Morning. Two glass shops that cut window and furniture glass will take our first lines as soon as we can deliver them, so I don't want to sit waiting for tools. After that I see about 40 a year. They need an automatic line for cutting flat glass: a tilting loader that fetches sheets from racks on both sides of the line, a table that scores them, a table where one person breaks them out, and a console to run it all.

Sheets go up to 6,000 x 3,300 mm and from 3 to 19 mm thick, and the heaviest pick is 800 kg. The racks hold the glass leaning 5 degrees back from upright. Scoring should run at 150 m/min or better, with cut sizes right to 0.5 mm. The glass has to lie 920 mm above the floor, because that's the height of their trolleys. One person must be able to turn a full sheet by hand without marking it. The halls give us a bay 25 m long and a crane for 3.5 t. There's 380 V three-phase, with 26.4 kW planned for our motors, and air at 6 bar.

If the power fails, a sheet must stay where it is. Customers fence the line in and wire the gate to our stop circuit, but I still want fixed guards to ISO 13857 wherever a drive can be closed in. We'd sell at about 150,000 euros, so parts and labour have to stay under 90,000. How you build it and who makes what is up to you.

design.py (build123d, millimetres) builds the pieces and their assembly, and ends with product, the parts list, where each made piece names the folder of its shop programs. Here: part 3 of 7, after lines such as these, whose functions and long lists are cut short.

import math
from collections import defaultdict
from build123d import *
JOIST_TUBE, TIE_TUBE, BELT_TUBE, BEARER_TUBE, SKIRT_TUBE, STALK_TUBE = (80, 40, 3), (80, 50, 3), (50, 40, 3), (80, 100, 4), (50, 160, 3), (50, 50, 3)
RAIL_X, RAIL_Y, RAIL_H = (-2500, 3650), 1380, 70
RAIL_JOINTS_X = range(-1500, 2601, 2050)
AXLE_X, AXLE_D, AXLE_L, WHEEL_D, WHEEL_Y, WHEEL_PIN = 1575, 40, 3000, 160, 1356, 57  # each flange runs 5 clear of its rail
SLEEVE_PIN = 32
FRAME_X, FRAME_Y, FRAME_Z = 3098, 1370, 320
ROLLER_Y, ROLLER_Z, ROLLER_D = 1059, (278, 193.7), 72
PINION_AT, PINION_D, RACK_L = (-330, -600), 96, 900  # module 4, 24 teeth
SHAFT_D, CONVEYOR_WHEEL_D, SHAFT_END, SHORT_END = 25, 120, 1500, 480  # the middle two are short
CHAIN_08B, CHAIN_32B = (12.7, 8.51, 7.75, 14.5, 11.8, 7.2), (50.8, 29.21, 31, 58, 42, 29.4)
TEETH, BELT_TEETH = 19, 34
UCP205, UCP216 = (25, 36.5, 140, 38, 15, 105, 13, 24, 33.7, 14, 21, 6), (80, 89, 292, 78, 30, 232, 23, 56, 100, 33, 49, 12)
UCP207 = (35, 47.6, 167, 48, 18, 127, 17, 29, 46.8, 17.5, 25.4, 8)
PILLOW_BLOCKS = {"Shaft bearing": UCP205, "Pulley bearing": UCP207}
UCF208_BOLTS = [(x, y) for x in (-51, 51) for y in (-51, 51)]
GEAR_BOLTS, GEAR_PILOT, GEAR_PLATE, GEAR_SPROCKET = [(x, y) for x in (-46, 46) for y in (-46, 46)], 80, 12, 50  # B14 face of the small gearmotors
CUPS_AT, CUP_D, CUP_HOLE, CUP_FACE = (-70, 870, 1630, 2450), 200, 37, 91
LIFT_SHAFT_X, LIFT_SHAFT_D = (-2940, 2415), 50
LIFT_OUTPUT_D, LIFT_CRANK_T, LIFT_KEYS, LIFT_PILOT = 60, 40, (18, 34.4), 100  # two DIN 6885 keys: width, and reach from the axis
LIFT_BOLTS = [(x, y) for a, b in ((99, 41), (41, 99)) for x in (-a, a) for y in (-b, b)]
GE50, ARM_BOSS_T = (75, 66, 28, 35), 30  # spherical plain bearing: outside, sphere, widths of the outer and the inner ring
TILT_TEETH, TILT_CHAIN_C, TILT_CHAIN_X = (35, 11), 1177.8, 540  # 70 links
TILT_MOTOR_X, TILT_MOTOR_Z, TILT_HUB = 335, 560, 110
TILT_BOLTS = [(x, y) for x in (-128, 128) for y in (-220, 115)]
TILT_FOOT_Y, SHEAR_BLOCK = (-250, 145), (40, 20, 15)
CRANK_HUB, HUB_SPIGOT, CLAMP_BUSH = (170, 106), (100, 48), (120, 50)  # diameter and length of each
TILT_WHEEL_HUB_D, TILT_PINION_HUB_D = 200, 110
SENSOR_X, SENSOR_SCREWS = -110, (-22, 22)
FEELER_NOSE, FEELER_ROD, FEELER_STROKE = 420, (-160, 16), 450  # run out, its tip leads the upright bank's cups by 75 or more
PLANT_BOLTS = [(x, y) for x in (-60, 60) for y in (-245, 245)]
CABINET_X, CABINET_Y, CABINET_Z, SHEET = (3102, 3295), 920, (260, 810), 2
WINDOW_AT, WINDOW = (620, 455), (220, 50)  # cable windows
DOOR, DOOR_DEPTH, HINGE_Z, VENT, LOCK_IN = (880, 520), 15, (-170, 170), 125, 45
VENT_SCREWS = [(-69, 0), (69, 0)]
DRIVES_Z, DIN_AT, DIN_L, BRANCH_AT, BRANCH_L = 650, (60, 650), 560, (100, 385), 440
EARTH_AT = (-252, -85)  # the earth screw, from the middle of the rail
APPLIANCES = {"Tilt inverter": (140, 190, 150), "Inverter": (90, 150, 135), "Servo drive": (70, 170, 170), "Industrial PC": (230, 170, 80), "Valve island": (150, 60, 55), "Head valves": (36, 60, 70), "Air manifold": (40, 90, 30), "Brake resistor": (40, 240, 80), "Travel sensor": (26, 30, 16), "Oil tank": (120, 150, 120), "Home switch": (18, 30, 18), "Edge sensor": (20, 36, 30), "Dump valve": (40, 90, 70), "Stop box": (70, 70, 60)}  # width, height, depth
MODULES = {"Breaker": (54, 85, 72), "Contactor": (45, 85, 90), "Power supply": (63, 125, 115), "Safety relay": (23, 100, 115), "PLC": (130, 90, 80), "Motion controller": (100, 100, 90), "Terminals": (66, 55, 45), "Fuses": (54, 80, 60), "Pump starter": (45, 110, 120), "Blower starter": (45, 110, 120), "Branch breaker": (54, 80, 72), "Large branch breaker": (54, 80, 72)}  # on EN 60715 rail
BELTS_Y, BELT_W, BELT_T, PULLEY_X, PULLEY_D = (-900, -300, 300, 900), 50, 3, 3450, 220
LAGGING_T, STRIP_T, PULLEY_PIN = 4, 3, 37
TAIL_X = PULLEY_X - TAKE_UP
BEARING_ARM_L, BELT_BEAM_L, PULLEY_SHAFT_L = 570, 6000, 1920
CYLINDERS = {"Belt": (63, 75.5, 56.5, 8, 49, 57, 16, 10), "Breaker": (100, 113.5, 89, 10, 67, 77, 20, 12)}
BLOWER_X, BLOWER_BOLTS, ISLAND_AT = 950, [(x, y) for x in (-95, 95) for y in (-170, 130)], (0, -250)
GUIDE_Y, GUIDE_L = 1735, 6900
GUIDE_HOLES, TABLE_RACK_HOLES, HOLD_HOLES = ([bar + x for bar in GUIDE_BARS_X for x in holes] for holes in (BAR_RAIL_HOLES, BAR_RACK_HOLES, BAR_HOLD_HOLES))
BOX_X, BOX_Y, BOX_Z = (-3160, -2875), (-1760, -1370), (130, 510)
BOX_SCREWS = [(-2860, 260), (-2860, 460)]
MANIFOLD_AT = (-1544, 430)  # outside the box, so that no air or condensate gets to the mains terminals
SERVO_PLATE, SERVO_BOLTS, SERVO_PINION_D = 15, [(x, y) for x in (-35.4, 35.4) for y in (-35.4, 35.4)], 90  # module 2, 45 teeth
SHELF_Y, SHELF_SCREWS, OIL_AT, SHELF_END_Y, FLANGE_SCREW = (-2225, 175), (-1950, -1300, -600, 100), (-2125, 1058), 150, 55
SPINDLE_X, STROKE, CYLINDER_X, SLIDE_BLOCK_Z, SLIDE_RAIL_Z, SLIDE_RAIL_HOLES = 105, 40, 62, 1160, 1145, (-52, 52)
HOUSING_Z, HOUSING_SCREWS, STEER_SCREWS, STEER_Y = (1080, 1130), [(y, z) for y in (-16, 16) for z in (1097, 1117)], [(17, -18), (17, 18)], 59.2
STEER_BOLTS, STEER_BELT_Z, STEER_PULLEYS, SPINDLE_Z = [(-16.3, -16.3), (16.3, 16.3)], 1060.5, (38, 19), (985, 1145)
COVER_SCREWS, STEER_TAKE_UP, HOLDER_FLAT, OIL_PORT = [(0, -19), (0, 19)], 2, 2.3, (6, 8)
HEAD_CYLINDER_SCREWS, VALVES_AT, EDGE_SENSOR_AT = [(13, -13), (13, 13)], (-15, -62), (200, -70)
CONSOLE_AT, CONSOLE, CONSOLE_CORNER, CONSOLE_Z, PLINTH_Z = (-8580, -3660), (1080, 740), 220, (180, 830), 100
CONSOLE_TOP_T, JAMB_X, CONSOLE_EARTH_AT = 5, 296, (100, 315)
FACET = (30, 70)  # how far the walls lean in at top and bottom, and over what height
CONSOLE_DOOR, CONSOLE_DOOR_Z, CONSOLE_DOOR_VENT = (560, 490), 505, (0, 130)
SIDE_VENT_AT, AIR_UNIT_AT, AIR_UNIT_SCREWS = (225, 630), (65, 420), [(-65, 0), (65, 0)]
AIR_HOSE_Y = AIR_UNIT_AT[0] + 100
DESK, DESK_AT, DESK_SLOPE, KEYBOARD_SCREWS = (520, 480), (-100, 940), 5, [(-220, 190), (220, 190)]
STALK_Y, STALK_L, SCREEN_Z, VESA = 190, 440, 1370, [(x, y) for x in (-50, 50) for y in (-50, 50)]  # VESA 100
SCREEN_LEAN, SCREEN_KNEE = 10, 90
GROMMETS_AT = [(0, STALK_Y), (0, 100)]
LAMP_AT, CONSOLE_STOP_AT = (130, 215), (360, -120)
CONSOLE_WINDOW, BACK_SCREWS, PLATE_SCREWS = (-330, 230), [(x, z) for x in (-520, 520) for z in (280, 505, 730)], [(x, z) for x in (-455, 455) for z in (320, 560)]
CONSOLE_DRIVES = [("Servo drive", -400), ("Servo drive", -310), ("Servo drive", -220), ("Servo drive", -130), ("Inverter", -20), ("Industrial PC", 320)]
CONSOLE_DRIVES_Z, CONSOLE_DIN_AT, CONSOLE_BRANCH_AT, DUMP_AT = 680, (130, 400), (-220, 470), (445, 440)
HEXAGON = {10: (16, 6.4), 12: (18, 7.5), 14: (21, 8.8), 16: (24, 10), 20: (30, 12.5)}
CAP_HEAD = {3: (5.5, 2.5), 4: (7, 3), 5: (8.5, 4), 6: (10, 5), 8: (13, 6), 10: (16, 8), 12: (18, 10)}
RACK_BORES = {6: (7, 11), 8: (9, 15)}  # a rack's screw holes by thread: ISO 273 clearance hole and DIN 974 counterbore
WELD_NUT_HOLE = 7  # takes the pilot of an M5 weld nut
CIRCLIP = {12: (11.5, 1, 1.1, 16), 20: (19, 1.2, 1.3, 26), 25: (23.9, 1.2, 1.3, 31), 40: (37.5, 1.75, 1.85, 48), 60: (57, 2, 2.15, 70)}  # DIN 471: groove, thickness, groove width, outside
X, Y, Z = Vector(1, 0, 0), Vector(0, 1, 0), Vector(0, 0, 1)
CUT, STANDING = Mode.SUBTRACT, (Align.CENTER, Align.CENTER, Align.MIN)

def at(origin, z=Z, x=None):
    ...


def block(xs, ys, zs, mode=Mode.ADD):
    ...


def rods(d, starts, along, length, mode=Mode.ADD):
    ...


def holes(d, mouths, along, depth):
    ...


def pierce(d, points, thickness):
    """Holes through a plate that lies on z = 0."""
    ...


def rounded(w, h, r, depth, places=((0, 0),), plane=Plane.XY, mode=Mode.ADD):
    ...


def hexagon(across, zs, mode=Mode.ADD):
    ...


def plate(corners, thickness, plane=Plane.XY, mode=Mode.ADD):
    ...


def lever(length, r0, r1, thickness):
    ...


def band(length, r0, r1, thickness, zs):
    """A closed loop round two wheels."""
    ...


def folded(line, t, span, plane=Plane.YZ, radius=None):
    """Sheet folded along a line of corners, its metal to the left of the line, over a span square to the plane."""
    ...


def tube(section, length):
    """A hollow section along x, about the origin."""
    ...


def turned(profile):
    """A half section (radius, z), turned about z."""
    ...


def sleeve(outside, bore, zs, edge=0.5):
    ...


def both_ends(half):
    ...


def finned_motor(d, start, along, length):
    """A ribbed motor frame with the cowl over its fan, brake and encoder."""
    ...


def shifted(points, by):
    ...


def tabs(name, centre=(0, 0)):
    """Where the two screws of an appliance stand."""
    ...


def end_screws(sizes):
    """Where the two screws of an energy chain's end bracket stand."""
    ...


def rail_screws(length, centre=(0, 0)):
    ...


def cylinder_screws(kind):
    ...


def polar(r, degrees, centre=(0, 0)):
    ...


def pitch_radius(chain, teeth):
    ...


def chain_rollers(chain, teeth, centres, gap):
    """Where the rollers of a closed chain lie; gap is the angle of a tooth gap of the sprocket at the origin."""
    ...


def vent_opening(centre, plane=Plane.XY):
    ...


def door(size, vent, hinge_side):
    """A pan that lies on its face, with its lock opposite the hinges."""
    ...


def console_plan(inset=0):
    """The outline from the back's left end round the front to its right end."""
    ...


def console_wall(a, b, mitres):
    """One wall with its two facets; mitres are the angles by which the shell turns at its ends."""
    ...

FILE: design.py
def make_console_shell():
    """Drawn as it comes off the brake; its mitres are welded shut along with floor and top."""
    plan, turns = console_plan(), (90, 45, 45, 45, 45, 90)
    walls = [console_wall(a, b, mitres) for a, b, *mitres in zip(plan, plan[1:], turns, turns[1:])]
    with BuildPart() as piece:
        side, (x, y) = Plane.YZ.offset(CONSOLE[0] / 2 - SHEET), plan[-1]
        folded([(32 - x, y), *plan, (x - 32, y)], SHEET, (CONSOLE_Z[0] + FACET[1] + 4, CONSOLE_Z[1] - FACET[1] - 4), Plane.XY)
        add(walls)
        rounded(CONSOLE_DOOR[0] - 40, CONSOLE_DOOR[1] - 40, 10, SHEET, [(0, CONSOLE_DOOR_Z)], Plane.XZ.offset(CONSOLE[1] / 2 - SHEET), CUT)
        vent_opening(SIDE_VENT_AT, side)
        holes(WELD_NUT_HOLE, [(u, y, z) for u, z in BACK_SCREWS], -Y, SHEET)
        holes(WELD_NUT_HOLE, [side.from_local_coords(point) for point in shifted(AIR_UNIT_SCREWS, AIR_UNIT_AT)], X, SHEET)
        holes(30, [side.from_local_coords((AIR_HOSE_Y, AIR_UNIT_AT[1]))], X, SHEET)  # for the air hose's grommet
    return piece.part


def make_console_back():
    with BuildPart() as piece:
        x, (z0, z1), (lean, rise) = CONSOLE[0] / 2, CONSOLE_Z, FACET
        half = [(x - lean, z0), (x, z0 + rise), (x, z1 - rise), (x - lean, z1)]
        plate(half + [(-u, z) for u, z in reversed(half)], SHEET)
        rounded(*WINDOW, 15, SHEET, [CONSOLE_WINDOW], mode=CUT)
        pierce(6, BACK_SCREWS, SHEET)
        pierce(6.6, PLATE_SCREWS, SHEET)
    return piece.part


def make_console_jamb():
    """Stiffens the wall beside the door."""
    with BuildPart() as piece:
        block((-15, 15), (CONSOLE_DOOR_Z - 245, CONSOLE_DOOR_Z + 245), (0, 8))
    return piece.part


def make_console_top():
    with BuildPart() as piece:
        plate(console_plan(FACET[0] - 1), CONSOLE_TOP_T)
        pierce(22.3, [LAMP_AT, CONSOLE_STOP_AT], CONSOLE_TOP_T)  # IEC 60947 button holes
        pierce(30, GROMMETS_AT, CONSOLE_TOP_T)
    return piece.part


def make_console_plate():
    with BuildPart() as piece:
        rounded(950, 500, 8, 3, [(0, 550)])
        pierce(6, PLATE_SCREWS, 3)
        pierce(5, [point for name, x in CONSOLE_DRIVES for point in tabs(name, (x, CONSOLE_DRIVES_Z))] + shifted([*rail_screws(DIN_L), EARTH_AT], CONSOLE_DIN_AT), 3)
        pierce(5, rail_screws(BRANCH_L, CONSOLE_BRANCH_AT) + tabs("Dump valve", DUMP_AT), 3)
    return piece.part


def make_console_door():
    with BuildPart() as piece:
        door(CONSOLE_DOOR, CONSOLE_DOOR_VENT, 1)
    return piece.part


def make_desk():
    with BuildPart() as piece:
        (w, d), slope = DESK, math.radians(DESK_SLOPE)
        foot = lambda y: (y, (CONSOLE_Z[1] + CONSOLE_TOP_T - DESK_AT[1]) / math.cos(slope) - y * math.tan(slope))
        folded([(w / 2, -150), (w / 2, 0), (-w / 2, 0), (-w / 2, -150)], SHEET, (-d / 2, d / 2), Plane.XZ)
        plate([(-d / 2, -22), (40, -22), foot(110), foot(d / 2), (d / 2, 0), (-d / 2, 0)], w, Plane.YZ.offset(-w / 2), Mode.INTERSECT)
        holes(WELD_NUT_HOLE, [(x, y, 0) for x, y in KEYBOARD_SCREWS], -Z, SHEET)
    return piece.part


def make_screen_stalk():
    with BuildPart() as piece:
        tube(STALK_TUBE, STALK_L)
    return piece.part


def make_screen_bracket():
    """Leans the screen back; its lower leg is welded to the stalk."""
    with BuildPart() as piece:
        knee = (-SCREEN_KNEE, 0)
        folded([polar(60, 180 + SCREEN_LEAN, knee), knee, (60, 0)], 4, (-60, 60))
        pierce(4.5, VESA, 4)
    return piece.part


# ---------------------------------------------------------------- bought parts, drawn to their outer sizes


def make_bolt(m, length):
    with BuildPart() as bolt:
        hexagon(HEXAGON[m][0], (0, HEXAGON[m][1]))
        rods(m, [(0, 0, 0)], -Z, length)
    return bolt.part


def make_flange_bolt():
    with BuildPart() as bolt:
        hexagon(10, (0, 6.6))
        turned([(0, -12), (3, -12), (3, 0), (7.1, 0), (7.1, 1.1), (5, 2), (0, 2)])
    return bolt.part


def make_cap_screw(m, length):
    with BuildPart() as screw:
        rods(CAP_HEAD[m][0], [(0, 0, 0)], Z, m)
        rods(m, [(0, 0, 0)], -Z, length)
        hexagon(CAP_HEAD[m][1], (0.45 * m, m), CUT)
    return screw.part


def make_button_screw(m, length):
    with BuildPart() as screw:
        turned([(0, -length), (m / 2, -length), (m / 2, 0), (0.9 * m, 0), (0.9 * m, 0.1 * m), (0.7 * m, 0.38 * m), (0.4 * m, 0.55 * m), (0, 0.55 * m)])
        hexagon(0.62 * m, (0.2 * m, m), CUT)
    return screw.part


def make_countersunk_screw(m, length):
    with BuildPart() as screw:
        turned([(0, -length), (m / 2, -length), (m / 2, -0.62 * m), (1.12 * m, 0), (0, 0)])
        hexagon(0.6 * m, (-0.4 * m, 0), CUT)
    return screw.part


def make_set_screw(m, length):
    with BuildPart() as screw:
        turned([(0, -length), (0.3 * m, -length), (m / 2, 0.2 * m - length), (m / 2, 0), (0, 0)])
        hexagon(m / 2, (-0.4 * m, 0), CUT)
    return screw.part


def make_nut(m, across, height):
    with BuildPart() as nut:
        hexagon(across, (0, height))
        pierce(m, [(0, 0)], height)
    return nut.part


def make_sleeve(outside, bore, length):
    with BuildPart() as bush:
        sleeve(outside, bore, (0, length), 0)
    return bush.part


def make_circlip(d):
    groove, thickness, _, outside = CIRCLIP[d]
    with BuildPart() as clip:
        sleeve(outside, groove, (0, thickness), 0)
        block((0, outside), (-d / 12, d / 12), (0, thickness), CUT)
    return clip.part


def make_pillow_block(sizes):
    _, height, length, width, foot, pitch, hole, body, ring, *_ = sizes
    with BuildPart() as housing:
        rounded(length, width, 0.3 * width, foot)
        block((3 - height, height - 3), (-body / 2, body / 2), (0, height))
        rods(2 * height - 4, [(0, -body / 2, height)], Y, body)
        rods(6, [(0, 0, height)], X + Z, height + 5)  # grease nipple
        holes(ring + 0.1, [(0, -width, height)], Y, 2 * width)
        pierce(hole, [(-pitch / 2, 0), (pitch / 2, 0)], foot)
    return housing.part


def make_insert_ring(bore, outside, short, long, grub):
    with BuildPart() as ring:
        sleeve(outside, bore, (-short, long), 0)
        holes(grub, [(0, 0, long - 0.8 * grub)], Y, outside)
    return ring.part


def sprocket(chain, teeth, bore, hub, reach):
    pitch, roller, *_, width = chain
    r, seat = pitch_radius(chain, teeth), 0.505 * roller
    flank = polar(seat, 120, (r, 0))
    tip = polar(0.5 * pitch, 30, flank)
    with BuildSketch(mode=Mode.PRIVATE) as gap:
        with BuildLine():
            ThreePointArc(flank, (r - seat, 0), (flank[0], -flank[1]))
            Polyline((flank[0], -flank[1]), (tip[0], -tip[1]), tip, flank)
        make_face()
    with BuildSketch() as wheel:
        Circle(r + 0.2 * pitch)
        with PolarLocations(0, teeth):
            add(gap.sketch, mode=CUT)
    extrude(wheel.sketch, amount=width / 2, both=True)
    rods(hub, [(0, 0, 0)], Z, reach)
    holes(bore, [(0, 0, -width)], Z, reach + width)


def make_roller_chain(chain, teeth, centres, gap=90):
    """Its side plates are drawn as two bands."""
    _, roller, inner, outer, height, _ = chain
    with BuildPart() as loop:
        for zs in ((-outer / 2, -inner / 2), (inner / 2, outer / 2)):
            band(centres, *(pitch_radius(chain, n) - height / 2 for n in teeth), height, zs)
        rods(roller, [(x, y, -inner / 2) for x, y in chain_rollers(chain, teeth, centres, gap)], Z, inner)
    return loop.part


def make_gearmotor():
    """A helical-bevel unit; its B14 face is z = 0."""
    with BuildPart() as case:
        rounded(200, 160, 25, -160, [(20, 0)])
        rods(GEAR_PILOT, [(0, 0, 0)], Z, 3)
        finned_motor(156, (120, 0, -80), X, 320)
        block((170, 280), (50, 123), (-125, -35))  # terminal box
        holes(55.1, [(0, 0, -160)], Z, 163)
        holes(10, [(x, y, 0) for x, y in GEAR_BOLTS], -Z, 18)
    return case.part


def make_servo(flange, length):
    """A servo with its planetary reducer, whose face is z = 0."""
    with BuildPart() as case:
        rounded(90, 90, 6, -95)
        rounded(flange, flange, flange / 6, -length, plane=Plane.XY.offset(-95))
        rods(0.7 * flange, [(0, 0, -95 - length)], -Z, 25)  # encoder
        rods(24, [(0, 0, -80 - length)], -X, flange / 2 + 25)  # keyed socket for power and encoder
        rods(GEAR_PILOT, [(0, 0, 0)], Z, 3)
        holes(20.1, [(0, 0, -40)], Z, 43)
        holes(6, [(x, y, 0) for x, y in SERVO_BOLTS], -Z, 12)
    return case.part


def rail_section(sizes, play=0):
    w, h = sizes[0] / 2 + play, sizes[1]
    half = [(w, -play), (w, 0.45 * h + play), (0.75 * w, 0.58 * h + play), (0.75 * w, 0.68 * h - play), (w, 0.8 * h - play), (w, h + play)]
    return half + [(-y, z) for y, z in reversed(half)]


def make_profile_rail(sizes, length, screws):
    with BuildPart() as rail:
        plate(rail_section(sizes), length, Plane.YZ.offset(-length / 2))
        with Locations(*[(x, 0, sizes[1]) for x in screws]):
            CounterBoreHole(sizes[2] / 2, sizes[3] / 2, sizes[4])
    return rail.part


def make_guide_block(sizes, rail):
    width, length, height, gap, along, across, thread, depth = sizes
    with BuildPart() as carriage:
        block((-length / 2, length / 2), (-width / 2, width / 2), (gap, height))
        plate(rail_section(rail, 0.05), length, Plane.YZ.offset(-length / 2), CUT)
        holes(thread, [(x, y, height) for x, y in block_screws(sizes)], -Z, depth)
    return carriage.part


def block_screws(sizes):
    return [(x * sizes[4] / 2, y * sizes[5] / 2) for x in (-1, 1) for y in (-1, 1)]

def make_rack(length, width, height, screws, m):
    """Drawn to its pitch line, y = 0."""
    with BuildPart() as rack:
        block((-length / 2, length / 2), (0.2, width), (0, height))
        with Locations(*[(x, width / 2 + 1, height) for x in screws]):
            CounterBoreHole(RACK_BORES[m][0] / 2, RACK_BORES[m][1] / 2, m + 1)
    return rack.part


def make_lift_cylinder(kind, stroke):
    bore, body, _, m, length, _, rod, _ = CYLINDERS[kind]
    with BuildPart() as barrel:
        rounded(body, body, 8, length + stroke)
        holes(bore, [(0, 0, 20)], Z, 10 + stroke)
        holes(rod + 0.1, [(0, 0, 20)], Z, length - 20 + stroke)
        holes(m, [(x, y, 0) for x, y in cylinder_screws(kind)], Z, 16)
        holes(9.7, [(0, -body / 2, z) for z in (8, length - 8 + stroke)], Y, 7.5)  # G1/8 ports
    return barrel.part


def make_lift_piston(kind, stroke):
    bore, *_, end, rod, m = CYLINDERS[kind]
    with BuildPart() as piston:
        rods(bore - 0.1, [(0, 0, 20)], Z, 10)
        rods(rod, [(0, 0, 30)], Z, end - 30 + stroke)
        holes(m, [(0, 0, end + stroke)], -Z, 16)
    return piston.part


def make_washer(outside, bore, thickness):
    with BuildPart() as washer:
        sleeve(outside, bore, (0, thickness), 0)
    return washer.part


def appliance(name):
    w, h, depth = APPLIANCES[name]
    rounded(w, h, min(w, h) / 12, depth)
    rounded(min(w, 30) - 2, h + 32, 3, 3)
    pierce(5.5, tabs(name), 3)


def make_drive(name):
    w, h, depth = APPLIANCES[name]
    with BuildPart() as drive:
        appliance(name)
        block((-0.3 * w, 0.3 * w), (0.15 * h, 0.35 * h), (depth - 2, depth), CUT)  # display
        block((-0.4 * w, 0.4 * w), (-h / 2, -0.35 * h), (depth - 25, depth), CUT)  # terminals
    return drive.part


def make_module(name):
    w, h, depth = MODULES[name]
    with BuildPart() as module:
        block((-w / 2, w / 2), (-h / 2, h / 2), (4, 0.7 * depth))
        block((-w / 2, w / 2), (-0.3 * h, 0.3 * h), (4, depth))
        block((-w / 2, w / 2), (-17.5, 17.5), (6.5, 7.5), CUT)  # clips over the 35 mm rail
        block((-w / 2, w / 2), (-17, 17), (4, 6.5), CUT)
    return module.part


def plant_base():
    rounded(150, 520, 10, 6)
    pierce(9, PLANT_BOLTS, 6)
    block((-40, 40), (-200, 200), (6, 40))


def make_floor_rail():
    with BuildPart() as piece:
        half = [(35, 0), (35, 5), (4, 13, 5), (4, 46, 5), (19, 51), (19, RAIL_H, 8)]
        plate(half + [(-y, *rest) for y, *rest in reversed(half)], RAIL_X[1] - RAIL_X[0], Plane.YZ.offset(RAIL_X[0]))
        pierce(13, [(x, 24) for x in range(RAIL_X[0] + 75, RAIL_X[1], 600)], 14)
        for x in RAIL_JOINTS_X:  # its lengths are drawn as one, with the gap between their heads and feet
            block((x - 2, x + 2), (-35, 35), (0, RAIL_H), CUT)
            block((x - 2, x + 2), (-3, 3), (0, 55))
    return piece.part


def make_absorber(sizes):
    """Drawn at rest, with the face of its button on z = 0."""
    with BuildPart() as piece:
        thread, length, stroke, rod, *_ = sizes
        rods(thread, [(0, 0, -length)], Z, length - stroke - 12)
        rods(rod, [(0, 0, -stroke - 12)], Z, stroke)
    return piece.part


def make_absorber_button(sizes):
    with BuildPart() as piece:
        turned([(0, -12), (sizes[4] / 2, -12), (sizes[4] / 2, 0, 3), (0, 0)])
    return piece.part


def make_axle_bearing():
    with BuildPart() as piece:
        rounded(130, 130, 14, 16)
        with Locations((0, 0, 16)):
            Cone(50, 45, 20, align=STANDING)
        pierce(16, UCF208_BOLTS, 16)
        pierce(51.9, [(0, 0)], 36)
    return piece.part


def make_travel_sleeve():
    with BuildPart() as piece:
        sleeve(55, AXLE_D, (-160, 46), 0)
        holes(10, [(0, 30, SLEEVE_PIN)], -Y, 60)
    return piece.part


def make_gear_output():
    with BuildPart() as shaft:
        rods(55, [(0, 0, -158)], Z, 161)
        rods(35, [(0, 0, 3)], Z, 57)
        block((12.5, 20.5), (-5, 5), (24, 58))  # DIN 6885 key 10 x 8
    return shaft.part


def make_lift_gearmotor():
    """Its face is z = 0."""
    with BuildPart() as piece:
        rounded(300, 250, 45, -160, [(25, 0)])
        rods(LIFT_PILOT - 0.04, [(0, 0, 0)], Z, 8)
        finned_motor(156, (175, 0, -80), X, 320)
        block((225, 335), (50, 123), (-125, -35))  # terminal box
        holes(70.1, [(0, 0, -160)], Z, 168)
        holes(12, [(x, y, 0) for x, y in LIFT_BOLTS], -Z, 20)
    return piece.part


def make_lift_output():
    with BuildPart() as piece:
        rods(70, [(0, 0, -158)], Z, 180)
        rods(LIFT_OUTPUT_D, [(0, 0, 22)], Z, LIFT_CRANK_T)
        block((0.3 - LIFT_KEYS[1], LIFT_KEYS[1] - 0.3), (-LIFT_KEYS[0] / 2, LIFT_KEYS[0] / 2), (22, 22 + LIFT_CRANK_T))  # two DIN 6885 keys 18 x 11
    return piece.part


def make_lift_bearing():
    with BuildPart() as piece:
        sleeve(GE50[0], LIFT_SHAFT_D, (-GE50[2] / 2, GE50[2] / 2), 0)
        Sphere(GE50[1] / 2 + 0.05, mode=CUT)
    return piece.part


def make_lift_bearing_ring():
    with BuildPart() as piece:
        Sphere(GE50[1] / 2)
        Cylinder(GE50[1], GE50[3], mode=Mode.INTERSECT)
        Cylinder(LIFT_SHAFT_D / 2, GE50[3], mode=CUT)
    return piece.part


def make_tilt_gearmotor():
    with BuildPart() as piece:
        axis = TILT_MOTOR_Z - FRAME_Z
        block((-150, 150), TILT_FOOT_Y, (0, 25))
        plate([(-260, 20), (145, 20), (145, axis + 150, 110), (-150, axis + 150, 60), (-260, 280)], 200, Plane.YZ.offset(-100))
        finned_motor(220, (0, -260, 175), -Y, 520)
        block((80, 160), (-530, -410), (125, 225))  # terminal box
        holes(90.1, [(-100, 0, axis)], X, 200)
        pierce(24, TILT_BOLTS, 25)
    return piece.part


def make_tilt_output():
    with BuildPart() as piece:
        rods(90, [(0, 0, -98)], Z, 202)
        rods(70, [(0, 0, 104)], Z, 118)
        block((27.5, 39.5), (-10, 10), (135, 218))  # DIN 6885 key 20 x 12
    return piece.part


def make_tilt_pinion():
    with BuildPart() as piece:
        sprocket(CHAIN_32B, TILT_TEETH[1], 70, TILT_PINION_HUB_D, 70)
        block((0, 39.9), (-10, 10), (-20, 70), CUT)
        holes(10, [(0, 0, 45)], Y, 55)
    return piece.part


def make_tilt_wheel():
    """A clamp bush sits in each end of its hub."""
    with BuildPart() as piece:
        sprocket(CHAIN_32B, TILT_TEETH[0], CLAMP_BUSH[0], TILT_WHEEL_HUB_D, TILT_HUB)
    return piece.part


def make_clamp_bush():
    with BuildPart() as piece:
        sleeve(CLAMP_BUSH[0], UCP216[0], (0, CLAMP_BUSH[1]), 0)
        with Locations((0, 0, CLAMP_BUSH[1])):
            with PolarLocations(50, 12):
                Cylinder(8, 10, align=STANDING)  # the screws that draw its tapers together
    return piece.part


def make_sprocket():
    with BuildPart() as piece:
        sprocket(CHAIN_08B, TEETH, SHAFT_D, 60, 24)
    return piece.part


def make_keyed_sprocket(teeth):
    with BuildPart() as wheel:
        sprocket(CHAIN_08B, teeth, 35, 60, 24)
        holes(6, [(0, 0, 14)], Y, 30)
        block((0, 20.8), (-5, 5), (-5, 24), CUT)
    return wheel.part


def make_belt_sprocket():
    with BuildPart() as piece:
        sprocket(CHAIN_08B, BELT_TEETH, UCP207[0], 80, 30)
    return piece.part


def make_conveyor_wheel():
    with BuildPart() as piece:
        r = CONVEYOR_WHEEL_D / 2
        turned([(12.5, -12), (r, -12, 8), (r, 12, 8), (24, 12), (24, 30), (12.5, 30)])
        holes(8, [(0, 0, 21)], Y, 24)
    return piece.part


def make_roller_stud():
    with BuildPart() as piece:
        turned([(0, -36), (12, -36), (12, 0), (18, 0), (18, 30), (0, 30)])
    return piece.part


def make_track_roller():
    with BuildPart() as piece:
        turned([(18.05, 1), (41, 1), (41, 6.5), (ROLLER_D / 2, 6.5), (ROLLER_D / 2, 30), (18.05, 30)])
    return piece.part


def make_approach_pinion():
    with BuildPart() as piece:
        turned([(17.5, 21), (30, 21), (30, 33), (PINION_D / 2, 33), (PINION_D / 2, 65), (17.5, 65)])
        holes(6, [(0, 0, 27)], Y, 30)
        block((0, 20.8), (-5, 5), (21, 65), CUT)
    return piece.part


def make_suction_cup():
    with BuildPart() as piece:
        r = CUP_D / 2
        turned([(10, 55), (28, 55), (32, 63), (r - 14, 66), (r - 10, 74), (r, CUP_FACE - 4), (r, CUP_FACE), (r - 5, CUP_FACE), (r - 18, 82), (10, 82)])
        with Locations((0, 0, 83)):
            with PolarLocations(48, 8):
                Box(56, 4, 4)
    return piece.part


def make_cup_stem():
    """Its valve stays shut where no glass covers the cup. It gives 20 under its spring, but is drawn as one piece."""
    with BuildPart() as piece:
        turned([(0, -55), (14, -55), (14, -22), (18, -22), (18, 0), (32, 0), (32, 8), (20, 8), (20, 32), (13, 32), (13, 55), (10, 55), (10, 83), (4, 83), (4, -43), (0, -43)])
        holes(10, [(0, -14, -43)], Y, 28)
    return piece.part


def make_tee_plug():
    with BuildPart() as piece:
        turned([(0, -9), (4.5, -9), (5, -8), (5, 0), (6, 0), (6, 10), (0, 10)])
    return piece.part


def make_arm_valve():
    """Switched on, it shuts its arm off the beam and lets air into the cups. Its check valve keeps the arm's vacuum if a hose fails elsewhere."""
    with BuildPart() as piece:
        rods(12, [(0, 0, 0)], -Z, 10)
        hexagon(19, (0, 8))
        rounded(44, 36, 4, 58, plane=Plane.XY.offset(8))
        rounded(20, 30, 3, 16, plane=Plane.XY.offset(66))  # vacuum switch, on the cups' side
        holes(7, [(0, 0, -10)], Z, 30)
    return piece.part


def make_hose_tail():
    """It shuts if the hose over the pivot fails, so that the beam keeps its vacuum; its disc is left out."""
    with BuildPart() as piece:
        turned([(9, -10), (12, -10), (12, 0), (19, 0), (19, 25), (9, 25)])
    return piece.part


def make_glass_switch():
    with BuildPart() as piece:
        rounded(56, 30, 4, 4)
        block((-13, 13), (-15, 15), (4, 55))
        rods(10, [(0, 0, 55)], Z, CUP_FACE - 55)
        pierce(4.5, [(-20, 0), (20, 0)], 4)
    return piece.part


def make_rack_sensor():
    with BuildPart() as piece:
        rounded(50, 66, 5, 6)
        block((-20, 20), (-14, 14), (6, 330))
        rods(22, [(0, 0, 330)], Z, FEELER_NOSE - 330)
        pierce(FEELER_ROD[1] + 0.1, [(0, 0)], FEELER_NOSE)
        pierce(20.2, [(0, 0)], FEELER_ROD[0] + 10 + FEELER_STROKE)
        pierce(5.5, [(0, y) for y in SENSOR_SCREWS], 6)
    return piece.part


def make_rack_sensor_rod():
    with BuildPart() as piece:
        back, d = FEELER_ROD
        rods(d, [(0, 0, back)], Z, FEELER_NOSE - back)
        rods(20, [(0, 0, back)], Z, 10)
        rods(10, [(0, 0, FEELER_NOSE)], Z, 16)
    return piece.part


def make_rack_sensor_tip():
    with BuildPart() as piece:
        turned([(0, FEELER_NOSE), (22, FEELER_NOSE), (22, FEELER_NOSE + 40, 10), (0, FEELER_NOSE + 40)])
        holes(10, [(0, 0, FEELER_NOSE)], Z, 20)
    return piece.part


def make_travel_sensor():
    """Looks at the far travel stop, so that wheel slip can't bring the carriage onto a buffer at speed."""
    with BuildPart() as piece:
        appliance("Travel sensor")
    return piece.part


def make_vacuum_pump():
    with BuildPart() as piece:
        plant_base()
        rounded(220, 210, 20, 220, [(0, 135)], Plane.XZ)
        finned_motor(170, (0, 0, 120), Y, 220)
        block((-40, 40), (40, 130), (190, 240))  # terminal box
    return piece.part


def make_vacuum_tank():
    with BuildPart() as piece:
        plant_base()
        rods(220, [(0, -220, 135)], Y, 440)
        block((-45, 45), (-110, 110), (230, 295))  # valves
    return piece.part


def make_din_rail(length):
    with BuildPart() as piece:
        block((-length / 2, length / 2), (-13.5, 13.5), (0, 7.5))
        block((-length / 2, length / 2), (-17.5, 17.5), (6.5, 7.5))
        block((-length / 2, length / 2), (-12.5, 12.5), (1, 7.5), CUT)
        pierce(5.5, rail_screws(length), 1)
    return piece.part


def make_brake_resistor():
    """Takes the 15 kJ that a bank gives back as it lays a sheet down."""
    with BuildPart() as piece:
        appliance("Brake resistor")
    return piece.part


def make_earth_lug():
    with BuildPart() as piece:
        sleeve(10, 5.3, (0, 1), 0)
        block((-3, 3), (3.5, 15), (0, 1))
        rods(5.6, [(0, 8, 2.9)], Y, 7)
    return piece.part


def make_weld_nut():
    with BuildPart() as piece:
        hexagon(10, (0, 4))
        rods(19, [(0, 0, 0)], Z, 1.2)
        rods(WELD_NUT_HOLE - 0.04, [(0, 0, 0)], -Z, 0.7)
        holes(5, [(0, 0, 4)], -Z, 5)
    return piece.part


def make_earth_stud():
    with BuildPart() as piece:
        rods(19, [(0, 0, 0)], Z, 3)
        hexagon(10, (3, 8))
        rods(6, [(0, 0, 8)], Z, 2)
    return piece.part


def make_grommet():
    with BuildPart() as piece:
        turned([(13, -2), (19, -2), (19, 0), (14.9, 0), (14.9, 6), (13, 6)])
    return piece.part


def make_blanking_plug():
    with BuildPart() as piece:
        turned([(0, -2), (17, -2), (17, 0), (14.9, 0), (14.9, 6), (0, 6)])
    return piece.part


def make_cable_entry(grommets):
    """Closes a window; each cable is gripped in a slit grommet of its size."""
    with BuildPart() as piece:
        w, h = WINDOW
        rounded(w + 12, h + 12, 21, -2)
        rounded(w - 0.6, h - 0.6, 14.7, 24)
        rounded(w - 5, h - 5, 12.5, 16, plane=Plane.XY.offset(8), mode=CUT)
        for d, x, y in grommets:
            holes(d + 0.2, [(x, y, -2)], Z, 10)
    return piece.part


def make_vent():
    with BuildPart() as piece:
        rounded(150, 150, 6, -9)
        rounded(VENT - 1, VENT - 1, 5, 35)
        pierce(112, [(0, 0)], 35)
        rounded(116, 7, 2, -9, [(0, 14 * k) for k in range(-4, 5)], mode=CUT)
        holes(4, [(x, y, 0) for x, y in VENT_SCREWS], -Z, 7)
    return piece.part


def make_lock_housing():
    with BuildPart() as piece:
        rounded(40, 130, 8, -6)
        rods(22, [(0, 0, 0)], Z, 14)
        holes(12.1, [(0, 0, -6)], Z, 20)
    return piece.part


def make_lock_handle():
    with BuildPart() as piece:
        rounded(18, 90, 6, -14, [(0, -15)], Plane.XY.offset(-6.1))
        rods(12, [(0, 0, -7)], Z, 24)
        holes(6, [(0, 0, 5)], Z, 12)
    return piece.part


def make_lock_tongue():
    with BuildPart() as piece:
        lever(32, 10, 10, 3)
        pierce(6.4, [(0, 0)], 3)
    return piece.part


def make_cranked_tongue():
    with BuildPart() as piece:
        lever(32, 10, 10, 3 + SHEET)
        block((-10, 10), (-10, 10), (3, 3 + SHEET), CUT)
        block((14, 42), (-10, 10), (0, SHEET), CUT)
        pierce(6.4, [(0, 0)], 3)
    return piece.part


def make_stop_button():
    with BuildPart() as piece:
        turned([(0, -47), (9, -47), (9, -13), (11, -13), (11, 0), (30, 0), (30, 2), (14.75, 2), (14.75, 20), (0, 20)])
    return piece.part


def make_stop_button_head():
    with BuildPart() as piece:
        turned([(0, 20), (20, 20), (20, 39, 8), (0, 39)])
    return piece.part


def make_levelling_foot():
    with BuildPart() as piece:
        turned([(0, 0), (55, 0), (55, 8), (18, 22), (10, 22), (10, 215), (0, 215)])
        hexagon(24, (22, 40))
    return piece.part


def make_joist_plug():
    with BuildPart() as piece:
        rounded(*JOIST_TUBE[:2], 6, 4)
        rounded(74, 34, 3, -14)
        rounded(68, 28, 2, -14, mode=CUT)
    return piece.part


def make_blower():
    with BuildPart() as piece:
        block((-115, 115), (-190, 150), (0, 8))
        block((-60, 60), (-120, 90), (8, 150))
        rods(380, [(0, -10, 205)], Y, 110)
        finned_motor(150, (0, -10, 205), -Y, 180)
        block((-40, 40), (-110, -30), (260, 320))  # terminal box
        rods(60, [(0, 100, 320)], Y, 90)
        rods(100, [(0, 100, 95)], Y, 160)  # inlet silencer
        holes(50, [(0, 100, z) for z in (95, 320)], Y, 160)
        pierce(11, BLOWER_BOLTS, 8)
    return piece.part


def make_valve_island():
    with BuildPart() as piece:
        appliance("Valve island")
        rounded(2, 70, 0.5, 30, [(-25, 0), (25, 0)], Plane.XY.offset(25), CUT)
    return piece.part


def make_table_belt():
    with BuildPart() as piece:
        band(PULLEY_X + TAIL_X, PULLEY_D / 2, PULLEY_D / 2, BELT_T, (-BELT_W / 2, BELT_W / 2))
    return piece.part


def make_pulley_lagging():
    """With a friction of 0.6 it passes 950 N to a belt that is tightened to 650."""
    with BuildPart() as piece:
        r = PULLEY_D / 2  # crowned, so that the belt tracks
        turned([(r - LAGGING_T, -26), (r - 0.6, -26), (r, -10), (r, 10), (r - 0.6, 26), (r - LAGGING_T, 26)])
    return piece.part


def make_slide_strip():
    """With a friction of 0.2, an outer belt under the heaviest sheet drags 740 N."""
    with BuildPart() as piece:
        Box(BELT_BEAM_L, BELT_W - 8, STRIP_T, align=STANDING)
    return piece.part


def make_carrier_end(sizes):
    """The chain leaves it toward +x."""
    with BuildPart() as piece:
        length, width, height = sizes
        block((-length / 2, length / 2), (-width / 2, width / 2), (0, height))
        block((-length / 2, length / 2), (4 - width / 2, width / 2 - 4), (3, height - 3), CUT)
        block((-length / 2, length / 2), (26 - width / 2, width / 2 - 26), (0, 3), CUT)
        block((-length / 2, length / 2 - 10), (4 - width / 2, width / 2 - 4), (height - 3, height), CUT)  # the bar that is left grips the cables
        pierce(5.5, end_screws(sizes), 3)
    return piece.part


def make_carrier_flange():
    with BuildPart() as piece:
        rounded(2 * FLANGE_SCREW + 16, 54, 4, 6)
        rounded(86, 36, 10, 6, mode=CUT)
        pierce(5.5, [(s * FLANGE_SCREW, 0) for s in (-1, 1)], 6)
    return piece.part


def make_table_rack():
    """Drawn to its pitch line, y = 0; it is tapped in its back."""
    with BuildPart() as piece:
        block((-GUIDE_L / 2, GUIDE_L / 2), (0.2, 22), (0, 24))
        holes(6, [(x, 22, 12) for x in TABLE_RACK_HOLES], -Y, 13)
    return piece.part


def make_servo_pinion():
    with BuildPart() as piece:
        turned([(10, 22), (22.5, 22), (22.5, 39), (SERVO_PINION_D / 2, 39), (SERVO_PINION_D / 2, 63), (10, 63)])
        holes(6, [(0, 0, 30)], Y, 23)
        block((0, 12.8), (-3, 3), (22, 63), CUT)
    return piece.part


def make_servo_output():
    with BuildPart() as shaft:
        rods(20, [(0, 0, -39.9)], Z, 102)
        block((6.5, 12.5), (-3, 3), (26, 60))  # DIN 6885 key 6 x 6
    return shaft.part


def make_home_switch():
    with BuildPart() as piece:
        appliance("Home switch")
    return piece.part


def make_oil_tank():
    with BuildPart() as piece:
        appliance("Oil tank")
        rods(40, [(0, 0, 60)], X, 72)  # filler cap
    return piece.part


def make_side_box():
    with BuildPart() as piece:
        block(BOX_X, BOX_Y, BOX_Z)
        block((BOX_X[1], BOX_X[1] + 35), (BOX_Y[1] - 4, BOX_Y[1]), (230, 490))
        rods(36, [(BOX_X[0] + x, BOX_Y[0], 380) for x in (80, 200)], -Y, 20)
        rods(60, [(BOX_X[1], BOX_Y[0] + 100, BOX_Z[0] + 70)], X, 30)  # the main switch's knob
        holes(6.6, [(x, BOX_Y[1], z) for x, z in BOX_SCREWS], -Y, 4)
        holes(5, [(BOX_X[0], y, z) for y, z in tabs("Air manifold", MANIFOLD_AT)], X, 10)
    return piece.part


def make_air_manifold():
    with BuildPart() as piece:
        appliance("Air manifold")
        holes(7, [(0, -45, 18)], Y, 76)
        holes(6, [(-20, y, 18) for y in (-25, 0, 25)], X, 20)
    return piece.part


def make_head_cylinder():
    with BuildPart() as piece:
        rounded(39.5, 39.5, 4, 39 + STROKE)
        holes(25, [(0, 0, 15)], Z, 10 + STROKE)
        pierce(10.1, [(0, 0)], 15)
        pierce(4.3, HEAD_CYLINDER_SCREWS, 39 + STROKE)
        holes(5, [(0, -19.75, z) for z in (6, 33 + STROKE)], Y, 4.5)  # M5 ports
    return piece.part


def make_head_piston():
    with BuildPart() as piece:
        turned([(0, -31), (3, -31), (3, -20), (5, -20), (5, 15 + STROKE), (12.45, 15 + STROKE), (12.45, 25 + STROKE), (0, 25 + STROKE)])
    return piece.part


def make_head_valves():
    with BuildPart() as piece:
        appliance("Head valves")
    return piece.part


def make_edge_sensor():
    with BuildPart() as piece:
        appliance("Edge sensor")
    return piece.part


def make_steering_servo():
    with BuildPart() as piece:
        rounded(42, 42, 3, -90)
        rods(30, [(0, 0, 0)], Z, 2.5)
        rods(14, [(0, 0, -78)], X, 34)  # keyed socket for power and encoder
        holes(8.1, [(0, 0, -30)], Z, 33)
        holes(4, [(x, y, 0) for x, y in STEER_BOLTS], -Z, 8)
    return piece.part


def make_steering_output():
    with BuildPart() as piece:
        rods(8, [(0, 0, -29.9)], Z, 66)
    return piece.part


def timing_pulley(d, bore, hub):
    r = d / 2
    turned([(bore / 2, -6.5), (r + 3, -6.5), (r + 3, -5), (r, -5), (r, 5), (r + 3, 5), (r + 3, 6.5), (hub / 2, 6.5), (hub / 2, 16), (bore / 2, 16)])
    holes(4, [(0, 0, 11.5)], Y, hub / 2)


def make_spindle_pulley():
    with BuildPart() as piece:
        timing_pulley(STEER_PULLEYS[0], 12, 26)
    return piece.part


def make_steering_pulley():
    with BuildPart() as piece:
        timing_pulley(STEER_PULLEYS[1], 8, 20)
    return piece.part


def make_steering_belt():
    with BuildPart() as piece:
        band(STEER_Y, STEER_PULLEYS[0] / 2, STEER_PULLEYS[1] / 2, 1.5, (-4.5, 4.5))
    return piece.part


def make_wheel_holder():
    with BuildPart() as piece:
        turned([(0, -23), (4, -23), (5, -12), (5, 0), (3, 0), (3, 14), (1, 14), (1, -19), (0, -19)])
        block((-6, 6), (-0.56, 0.56), (-23, -18), CUT)
        holes(1.4, [(0, -6, -22)], Y, 12)
        block((-3, 3), (HOLDER_FLAT, 3), (3, 11), CUT)  # the set screw bears on this flat, and turns each new wheel to the steering's zero
    return piece.part


def make_oil_union():
    """Its upper half stands still with the hose; drawn as one piece."""
    with BuildPart() as piece:
        rods(OIL_PORT[0], [(0, 0, 0)], -Z, 5)
        hexagon(12, (0, 12))
        rods(10, [(0, 0, 12)], Z, 12)
        holes(2.5, [(0, 0, -5)], Z, 29)
        holes(4, [(0, 0, 24)], -Z, 12)
    return piece.part


def make_scoring_wheel():
    with BuildPart() as piece:
        turned(both_ends([(2.8, 0.01), (2.63, 0.54), (0.7, 0.54), (0.7, 4), (0, 4)]))  # bevelled to 145 degrees, with its axle
    return piece.part


def make_hood_nut():
    with BuildPart() as piece:
        turned([(2.5, 0), (3.2, 0), (3.45, 0.4), (3.45, 4), (8, 4), (8, 7), (2.5, 7)])
    return piece.part


def make_board_standoff():
    with BuildPart() as piece:
        hexagon(5.5, (0, 10))
        rods(3, [(0, 0, 0)], -Z, 6)
        holes(3, [(0, 0, 10)], -Z, 6)
    return piece.part


def make_pedal():
    with BuildPart() as piece:
        plate([(-67, 0), (67, 0), (67, 42, 6), (-67, 22, 6)], 80, Plane.YZ.offset(-40))
        folded([(-40, 5), (-40, 110), (40, 110), (40, 5)], SHEET, (-67, 40), Plane.XZ)  # guard
    return piece.part


def make_stop_box():
    with BuildPart() as piece:
        appliance("Stop box")
        rods(30, [(35, 0, 32)], X, 18)
    return piece.part


def make_stop_box_head():
    with BuildPart() as piece:
        rods(40, [(53, 0, 32)], X, 18)
    return piece.part


def make_dump_valve():
    with BuildPart() as piece:
        appliance("Dump valve")
        rods(18, [(0, 25, 70)], Z, 25)  # silencer
    return piece.part


def make_air_unit():
    with BuildPart() as piece:
        rounded(150, 40, 4, 3)
        block((-55, 55), (-22, 22), (3, 70))
        rods(44, [(x, -22, 40) for x in (-28, 28)], -Y, 110)
        rods(32, [(x, 22, 40) for x in (-28, 28)], Y, 42)
        rods(40, [(-28, 0, 70)], Z, 20)
        pierce(5.5, AIR_UNIT_SCREWS, 3)
    return piece.part


def make_keyboard():
    with BuildPart() as piece:
        rounded(640, 540, 20, 24, [(0, -50)])
        rounded(420, 170, 8, 40, [(-60, -120)])
        with Locations((-60, -120, 42)):
            with GridLocations(39, 38, 10, 4):
                Box(33, 32, 6)
        with Locations((230, -120, 24)):
            Sphere(22)
        with Locations(*[(x, y, 24) for x, y in KEYBOARD_SCREWS]):
            CounterBoreHole(2.75, 5.5, 18)
    return piece.part


def make_screen():
    with BuildPart() as piece:
        rounded(380, 500, 14, 45)
        rounded(340, 450, 3, 2, plane=Plane.XY.offset(43), mode=CUT)
        pierce(4, VESA, 8)
    return piece.part


def make_lamp_pole():
    with BuildPart() as piece:
        turned([(0, -13), (11, -13), (11, 0), (28, 0), (28, 12), (11, 20), (11, 280), (0, 280)])
    return piece.part


def make_signal_lamp():
    with BuildPart() as piece:
        turned([(0, 280), (32, 280), (32, 500, 10), (0, 500)])
    return piece.part


# ---------------------------------------------------------------- where the copies stand, and in which order they go in

PLACES, BODIES = defaultdict(list), defaultdict(list)
JOINS, JOINTS, STOPS, LOOPS, COUPLES, DRIVES, TOOLS, CABLES, FLOWS, MOUNTED = ([] for _ in range(10))
ACROSS, UPRIGHT, OVER, HALF_TURN = Rot(0, 0, 90), Rot(0, 90, 0), Rot(180, 0, 0), Rot(0, 0, 180)
SIDES = {"near": Location(), "far": HALF_TURN}


class Stage:
    """A sub-assembly. It notes each copy's place, body and joins, and the step that brings it in."""

    def __init__(self, body, origin=Location(), steps=None):
        self.body, self.origin, self.steps = body, origin, [] if steps is None else steps

    def within(self, place=Location(), body=None):
        return Stage(body or self.body, self.origin * place, self.steps)

    def aside(self, body=None):
        return Stage(body or self.body, self.origin)

    def point(self, point):
        return [round(v, 3) for v in (self.origin * Pos(*point)).position]

    def way(self, way):
        return [round(v, 6) for v in (self.origin * Pos(*way)).position - self.origin.position]

    def step(self, names, way):
        how = {"in_place": way} if isinstance(way, str) else {"path": [self.way(move) for move in way]} if isinstance(way, list) else {"from": self.way(way.normalized()), "travel": round(way.length, 1)}
        self.steps.append({"put": list(names), **how})

    def copy(self, piece, place, body=None):
        PLACES[piece].append(self.origin * place)
        BODIES[body or self.body].append(name := f"{piece}-{len(PLACES[piece])}")
        return name

    def put(self, piece, place=Location(), way=Z * 200, body=None, **joins):
        self.step([name := self.copy(piece, place, body)], way)
        for kind, others in joins.items():
            JOINS.extend([name, other, kind] for other in ([others] if isinstance(others, str) else others))
        return name

    def unit(self, parts, way):
        """The parts (piece, place, body) of one bought unit go in together."""
        self.step(names := [self.copy(*part) for part in parts], way)
        return names

    def screws(self, piece, place, points=((0, 0),), z=0, reach=None):
        """Screws that point down the z of a place; reach is the side that they are brought in from, where it is tight."""
        way = Plane(place).z_dir * (int(piece.rpartition("x")[2]) + 8)
        return self.unit([(piece, place * Pos(x, y, z)) for x, y in points], [way, reach] if reach else way)

    def weld_nuts(self, sheet, place, points, *reach):
        """Nuts that stand on the back of a sheet, along the z of a place."""
        JOINS.extend([sheet, nut, "weld"] for nut in self.unit([("Weld nut", place * Pos(x, y, 0)) for x, y in points], [Plane(place).z_dir * 10, *reach]))

    def grub(self, place, radius, z, m, length):
        """A set screw that comes down the y of a hub onto its shaft."""
        self.screws(f"Set screw M{m}x{length}", place * at((0, radius + length, z), Y))

    def circlip(self, d, place, z, pin, body=None):
        self.within(place).put(f"Circlip {d}", Pos(0, 0, z), Z * 20, body, snap=pin)

    def cross_pin(self, piece, length, place, z, holds, body=None):
        """A pin that comes down the y of a hub, through its shaft."""
        self.within(place).put(piece, at((0, -length / 2, z), Y), Y * (length + 10), body, press=holds)

    def fit(self, name, stage, way):
        self.steps.append({"group": name, "steps": stage.steps})
        self.step(["@" + name], way)

    def joint(self, name, kind, moves, point, axis, span=None, on=None, **more):
        JOINTS.append({"name": name, "type": kind, "on": on or self.body, "moves": moves, "at": self.point(point), "axis": self.way(axis), **({"range": list(span)} if span else {}), **more})

    def hinge(self, body, point=(0, 0, 0), axis=Z, on=None):
        self.joint(body, "hinge", body, point, axis, on=on)

    def loop(self, first, second, point):
        LOOPS.append({"between": [first, second], "at": self.point(point), "axis": self.way(X)})


def side(x, point=(0, 0), turn=0):
    """The place of a plate drawn in y and z, thick toward +x."""
    return at((x, *point), X, Y) * Rot(0, 0, turn)


def front(y, point=(0, 0)):
    """The place of a plate drawn in x and z, thick toward -y."""
    return at((point[0], y, point[1]), -Y, X)


def drive(joint, by, rated, peak, speed, brake=False):
    DRIVES.append({"joint": joint, "by": list(by), "rated": rated, "peak": peak, "speed": speed, "brake": brake})


def couple(follows, driver, between, **how):
    COUPLES.append({"follows": follows, "drive": driver, "between": list(between), **how})


def stop(joint, value, *between):
    STOPS.append({"joint": joint, "at": value, "between": list(between)})


def gearmotor(stage, kind, face, body, key=0, reach=None, screw="Bolt M10x25", thickness=GEAR_PLATE, bolts=GEAR_BOLTS, way=-Z * 70):
    """A gearmotor, bolted to the plate that lies on its face."""
    names = stage.within(face).unit([(f"{kind} gearmotor", Location()), (f"{kind} output", Rot(0, 0, key), body)], way)
    stage.screws(screw, face, bolts, thickness, reach)
    stage.within(face).hinge(body)
    return names


def chain_motor(stage, kind, face, body, toward, piece="Motor sprocket", **how):
    """A gearmotor with its sprocket; the chain leaves toward that angle of its face."""
    names = gearmotor(stage, kind, face, body, toward + 90, **how)
    hub = Pos(0, 0, GEAR_SPROCKET) * Rot(0, 0, toward + 90) * OVER
    sprocket = stage.within(face, body).put(piece, hub, Z * 40)
    stage.within(face, body).grub(hub, 17.5, 14, 6, 12)
    return names, sprocket, face * Pos(0, 0, GEAR_SPROCKET) * Rot(0, 0, toward)


def thread_on(shaft, bar, on, fittings):
    """Slides fittings (y, piece, way of the hub, way of a tooth gap) onto a bar along y, from its middle outward."""
    names = {}
    for y, piece, hub, gap in sorted(fittings, key=lambda fitting: abs(fitting[0])):
        place, way = at((0, y, 0), Y * hub, gap), Y * math.copysign(SHAFT_END + 60 - abs(y), y)
        if sizes := PILLOW_BLOCKS.get(piece):
            bore, height, *_, long, grub = sizes
            shaft.unit([(piece, Pos(0, y, -height), on), (f"{piece} ring", place)], way)
            shaft.grub(place, bore / 2, long - 0.8 * grub, grub, grub)
        elif piece == "Conveyor wheel":
            names[y] = shaft.put(piece, place, way)
            shaft.grub(place, SHAFT_D / 2, 21, 8, 12)
        elif piece == "Belt pulley":
            pulley = shaft.put(piece, place, way)
            shaft.cross_pin("Pulley pin", 60, place, PULLEY_PIN, [pulley, bar])
            names[y] = shaft.put("Pulley lagging", place, "wound", glue=pulley)
        else:
            names[y] = shaft.put(piece, place, way, clamp=bar)
    return names


def bolt_bearings(stage, x, ys, z):
    stage.screws("Bolt M10x25", Pos(x, 0, z - UCP205[1] + UCP205[4]), [(s * UCP205[5] / 2, y) for y in ys for s in (-1, 1)])


def axle_bearing(stage, flange, body):
    """One stands on each side of a wheel, so that the axle doesn't bend between the wheels."""
    stage.within(flange).unit([("Axle bearing", Location()), ("Axle bearing ring", Location(), body)], Z * 70)
    stage.screws("Bolt M14x30", flange, UCF208_BOLTS, 16, Plane(flange).z_dir * 100 + Z * 300)


def absorber(stage, kind, tip, sizes, reach, thickness):
    """A shock absorber between its two lock nuts, in a plate that lies reach behind its button."""
    seat, (_, length, *_, nut) = stage.within(tip), sizes
    unit = seat.aside()
    _, button = unit.unit([(f"{kind} absorber", Location()), (f"{kind} absorber button", Location())], Z * 10)
    unit.put(f"{kind} absorber nut", Pos(0, 0, -reach), -Z * (length - reach + 5))
    seat.fit(button.lower().replace(" button-", " "), unit, Z * (length - reach + 5))
    seat.put(f"{kind} absorber nut", Pos(0, 0, -reach - thickness - nut), -Z * (length - reach - thickness + 3))
    return button


def carrier_end(stage, piece, place, sizes):
    """The end bracket of an energy chain, and its two screws."""
    stage.within(place).put(piece, way=Z * 30)
    stage.screws("Cap screw M5x10", place, end_screws(sizes), 3)


def lay_rail(rail, kind, xs, body, screw, screws_x, sizes, block_sizes):
    """A profile rail with its blocks at xs; they are pushed along for the screws that lie under them."""
    _, *blocks = rail.unit([(f"{kind} rail", Location())] + [(f"{kind} block", Pos(x, 0, 0), body) for x in xs], Z * 100)
    covered = [x for x in screws_x if any(abs(x - block_x) < block_sizes[1] / 2 + 10 for block_x in xs)]
    for row in ([x for x in screws_x if x not in covered], covered):
        rail.screws(screw, Location(), [(x, 0) for x in row], sizes[1] - sizes[4])
    rail.steps[-1]["aside"] = {name: rail.way(X * math.copysign(420, -xs[0])) for name in blocks}
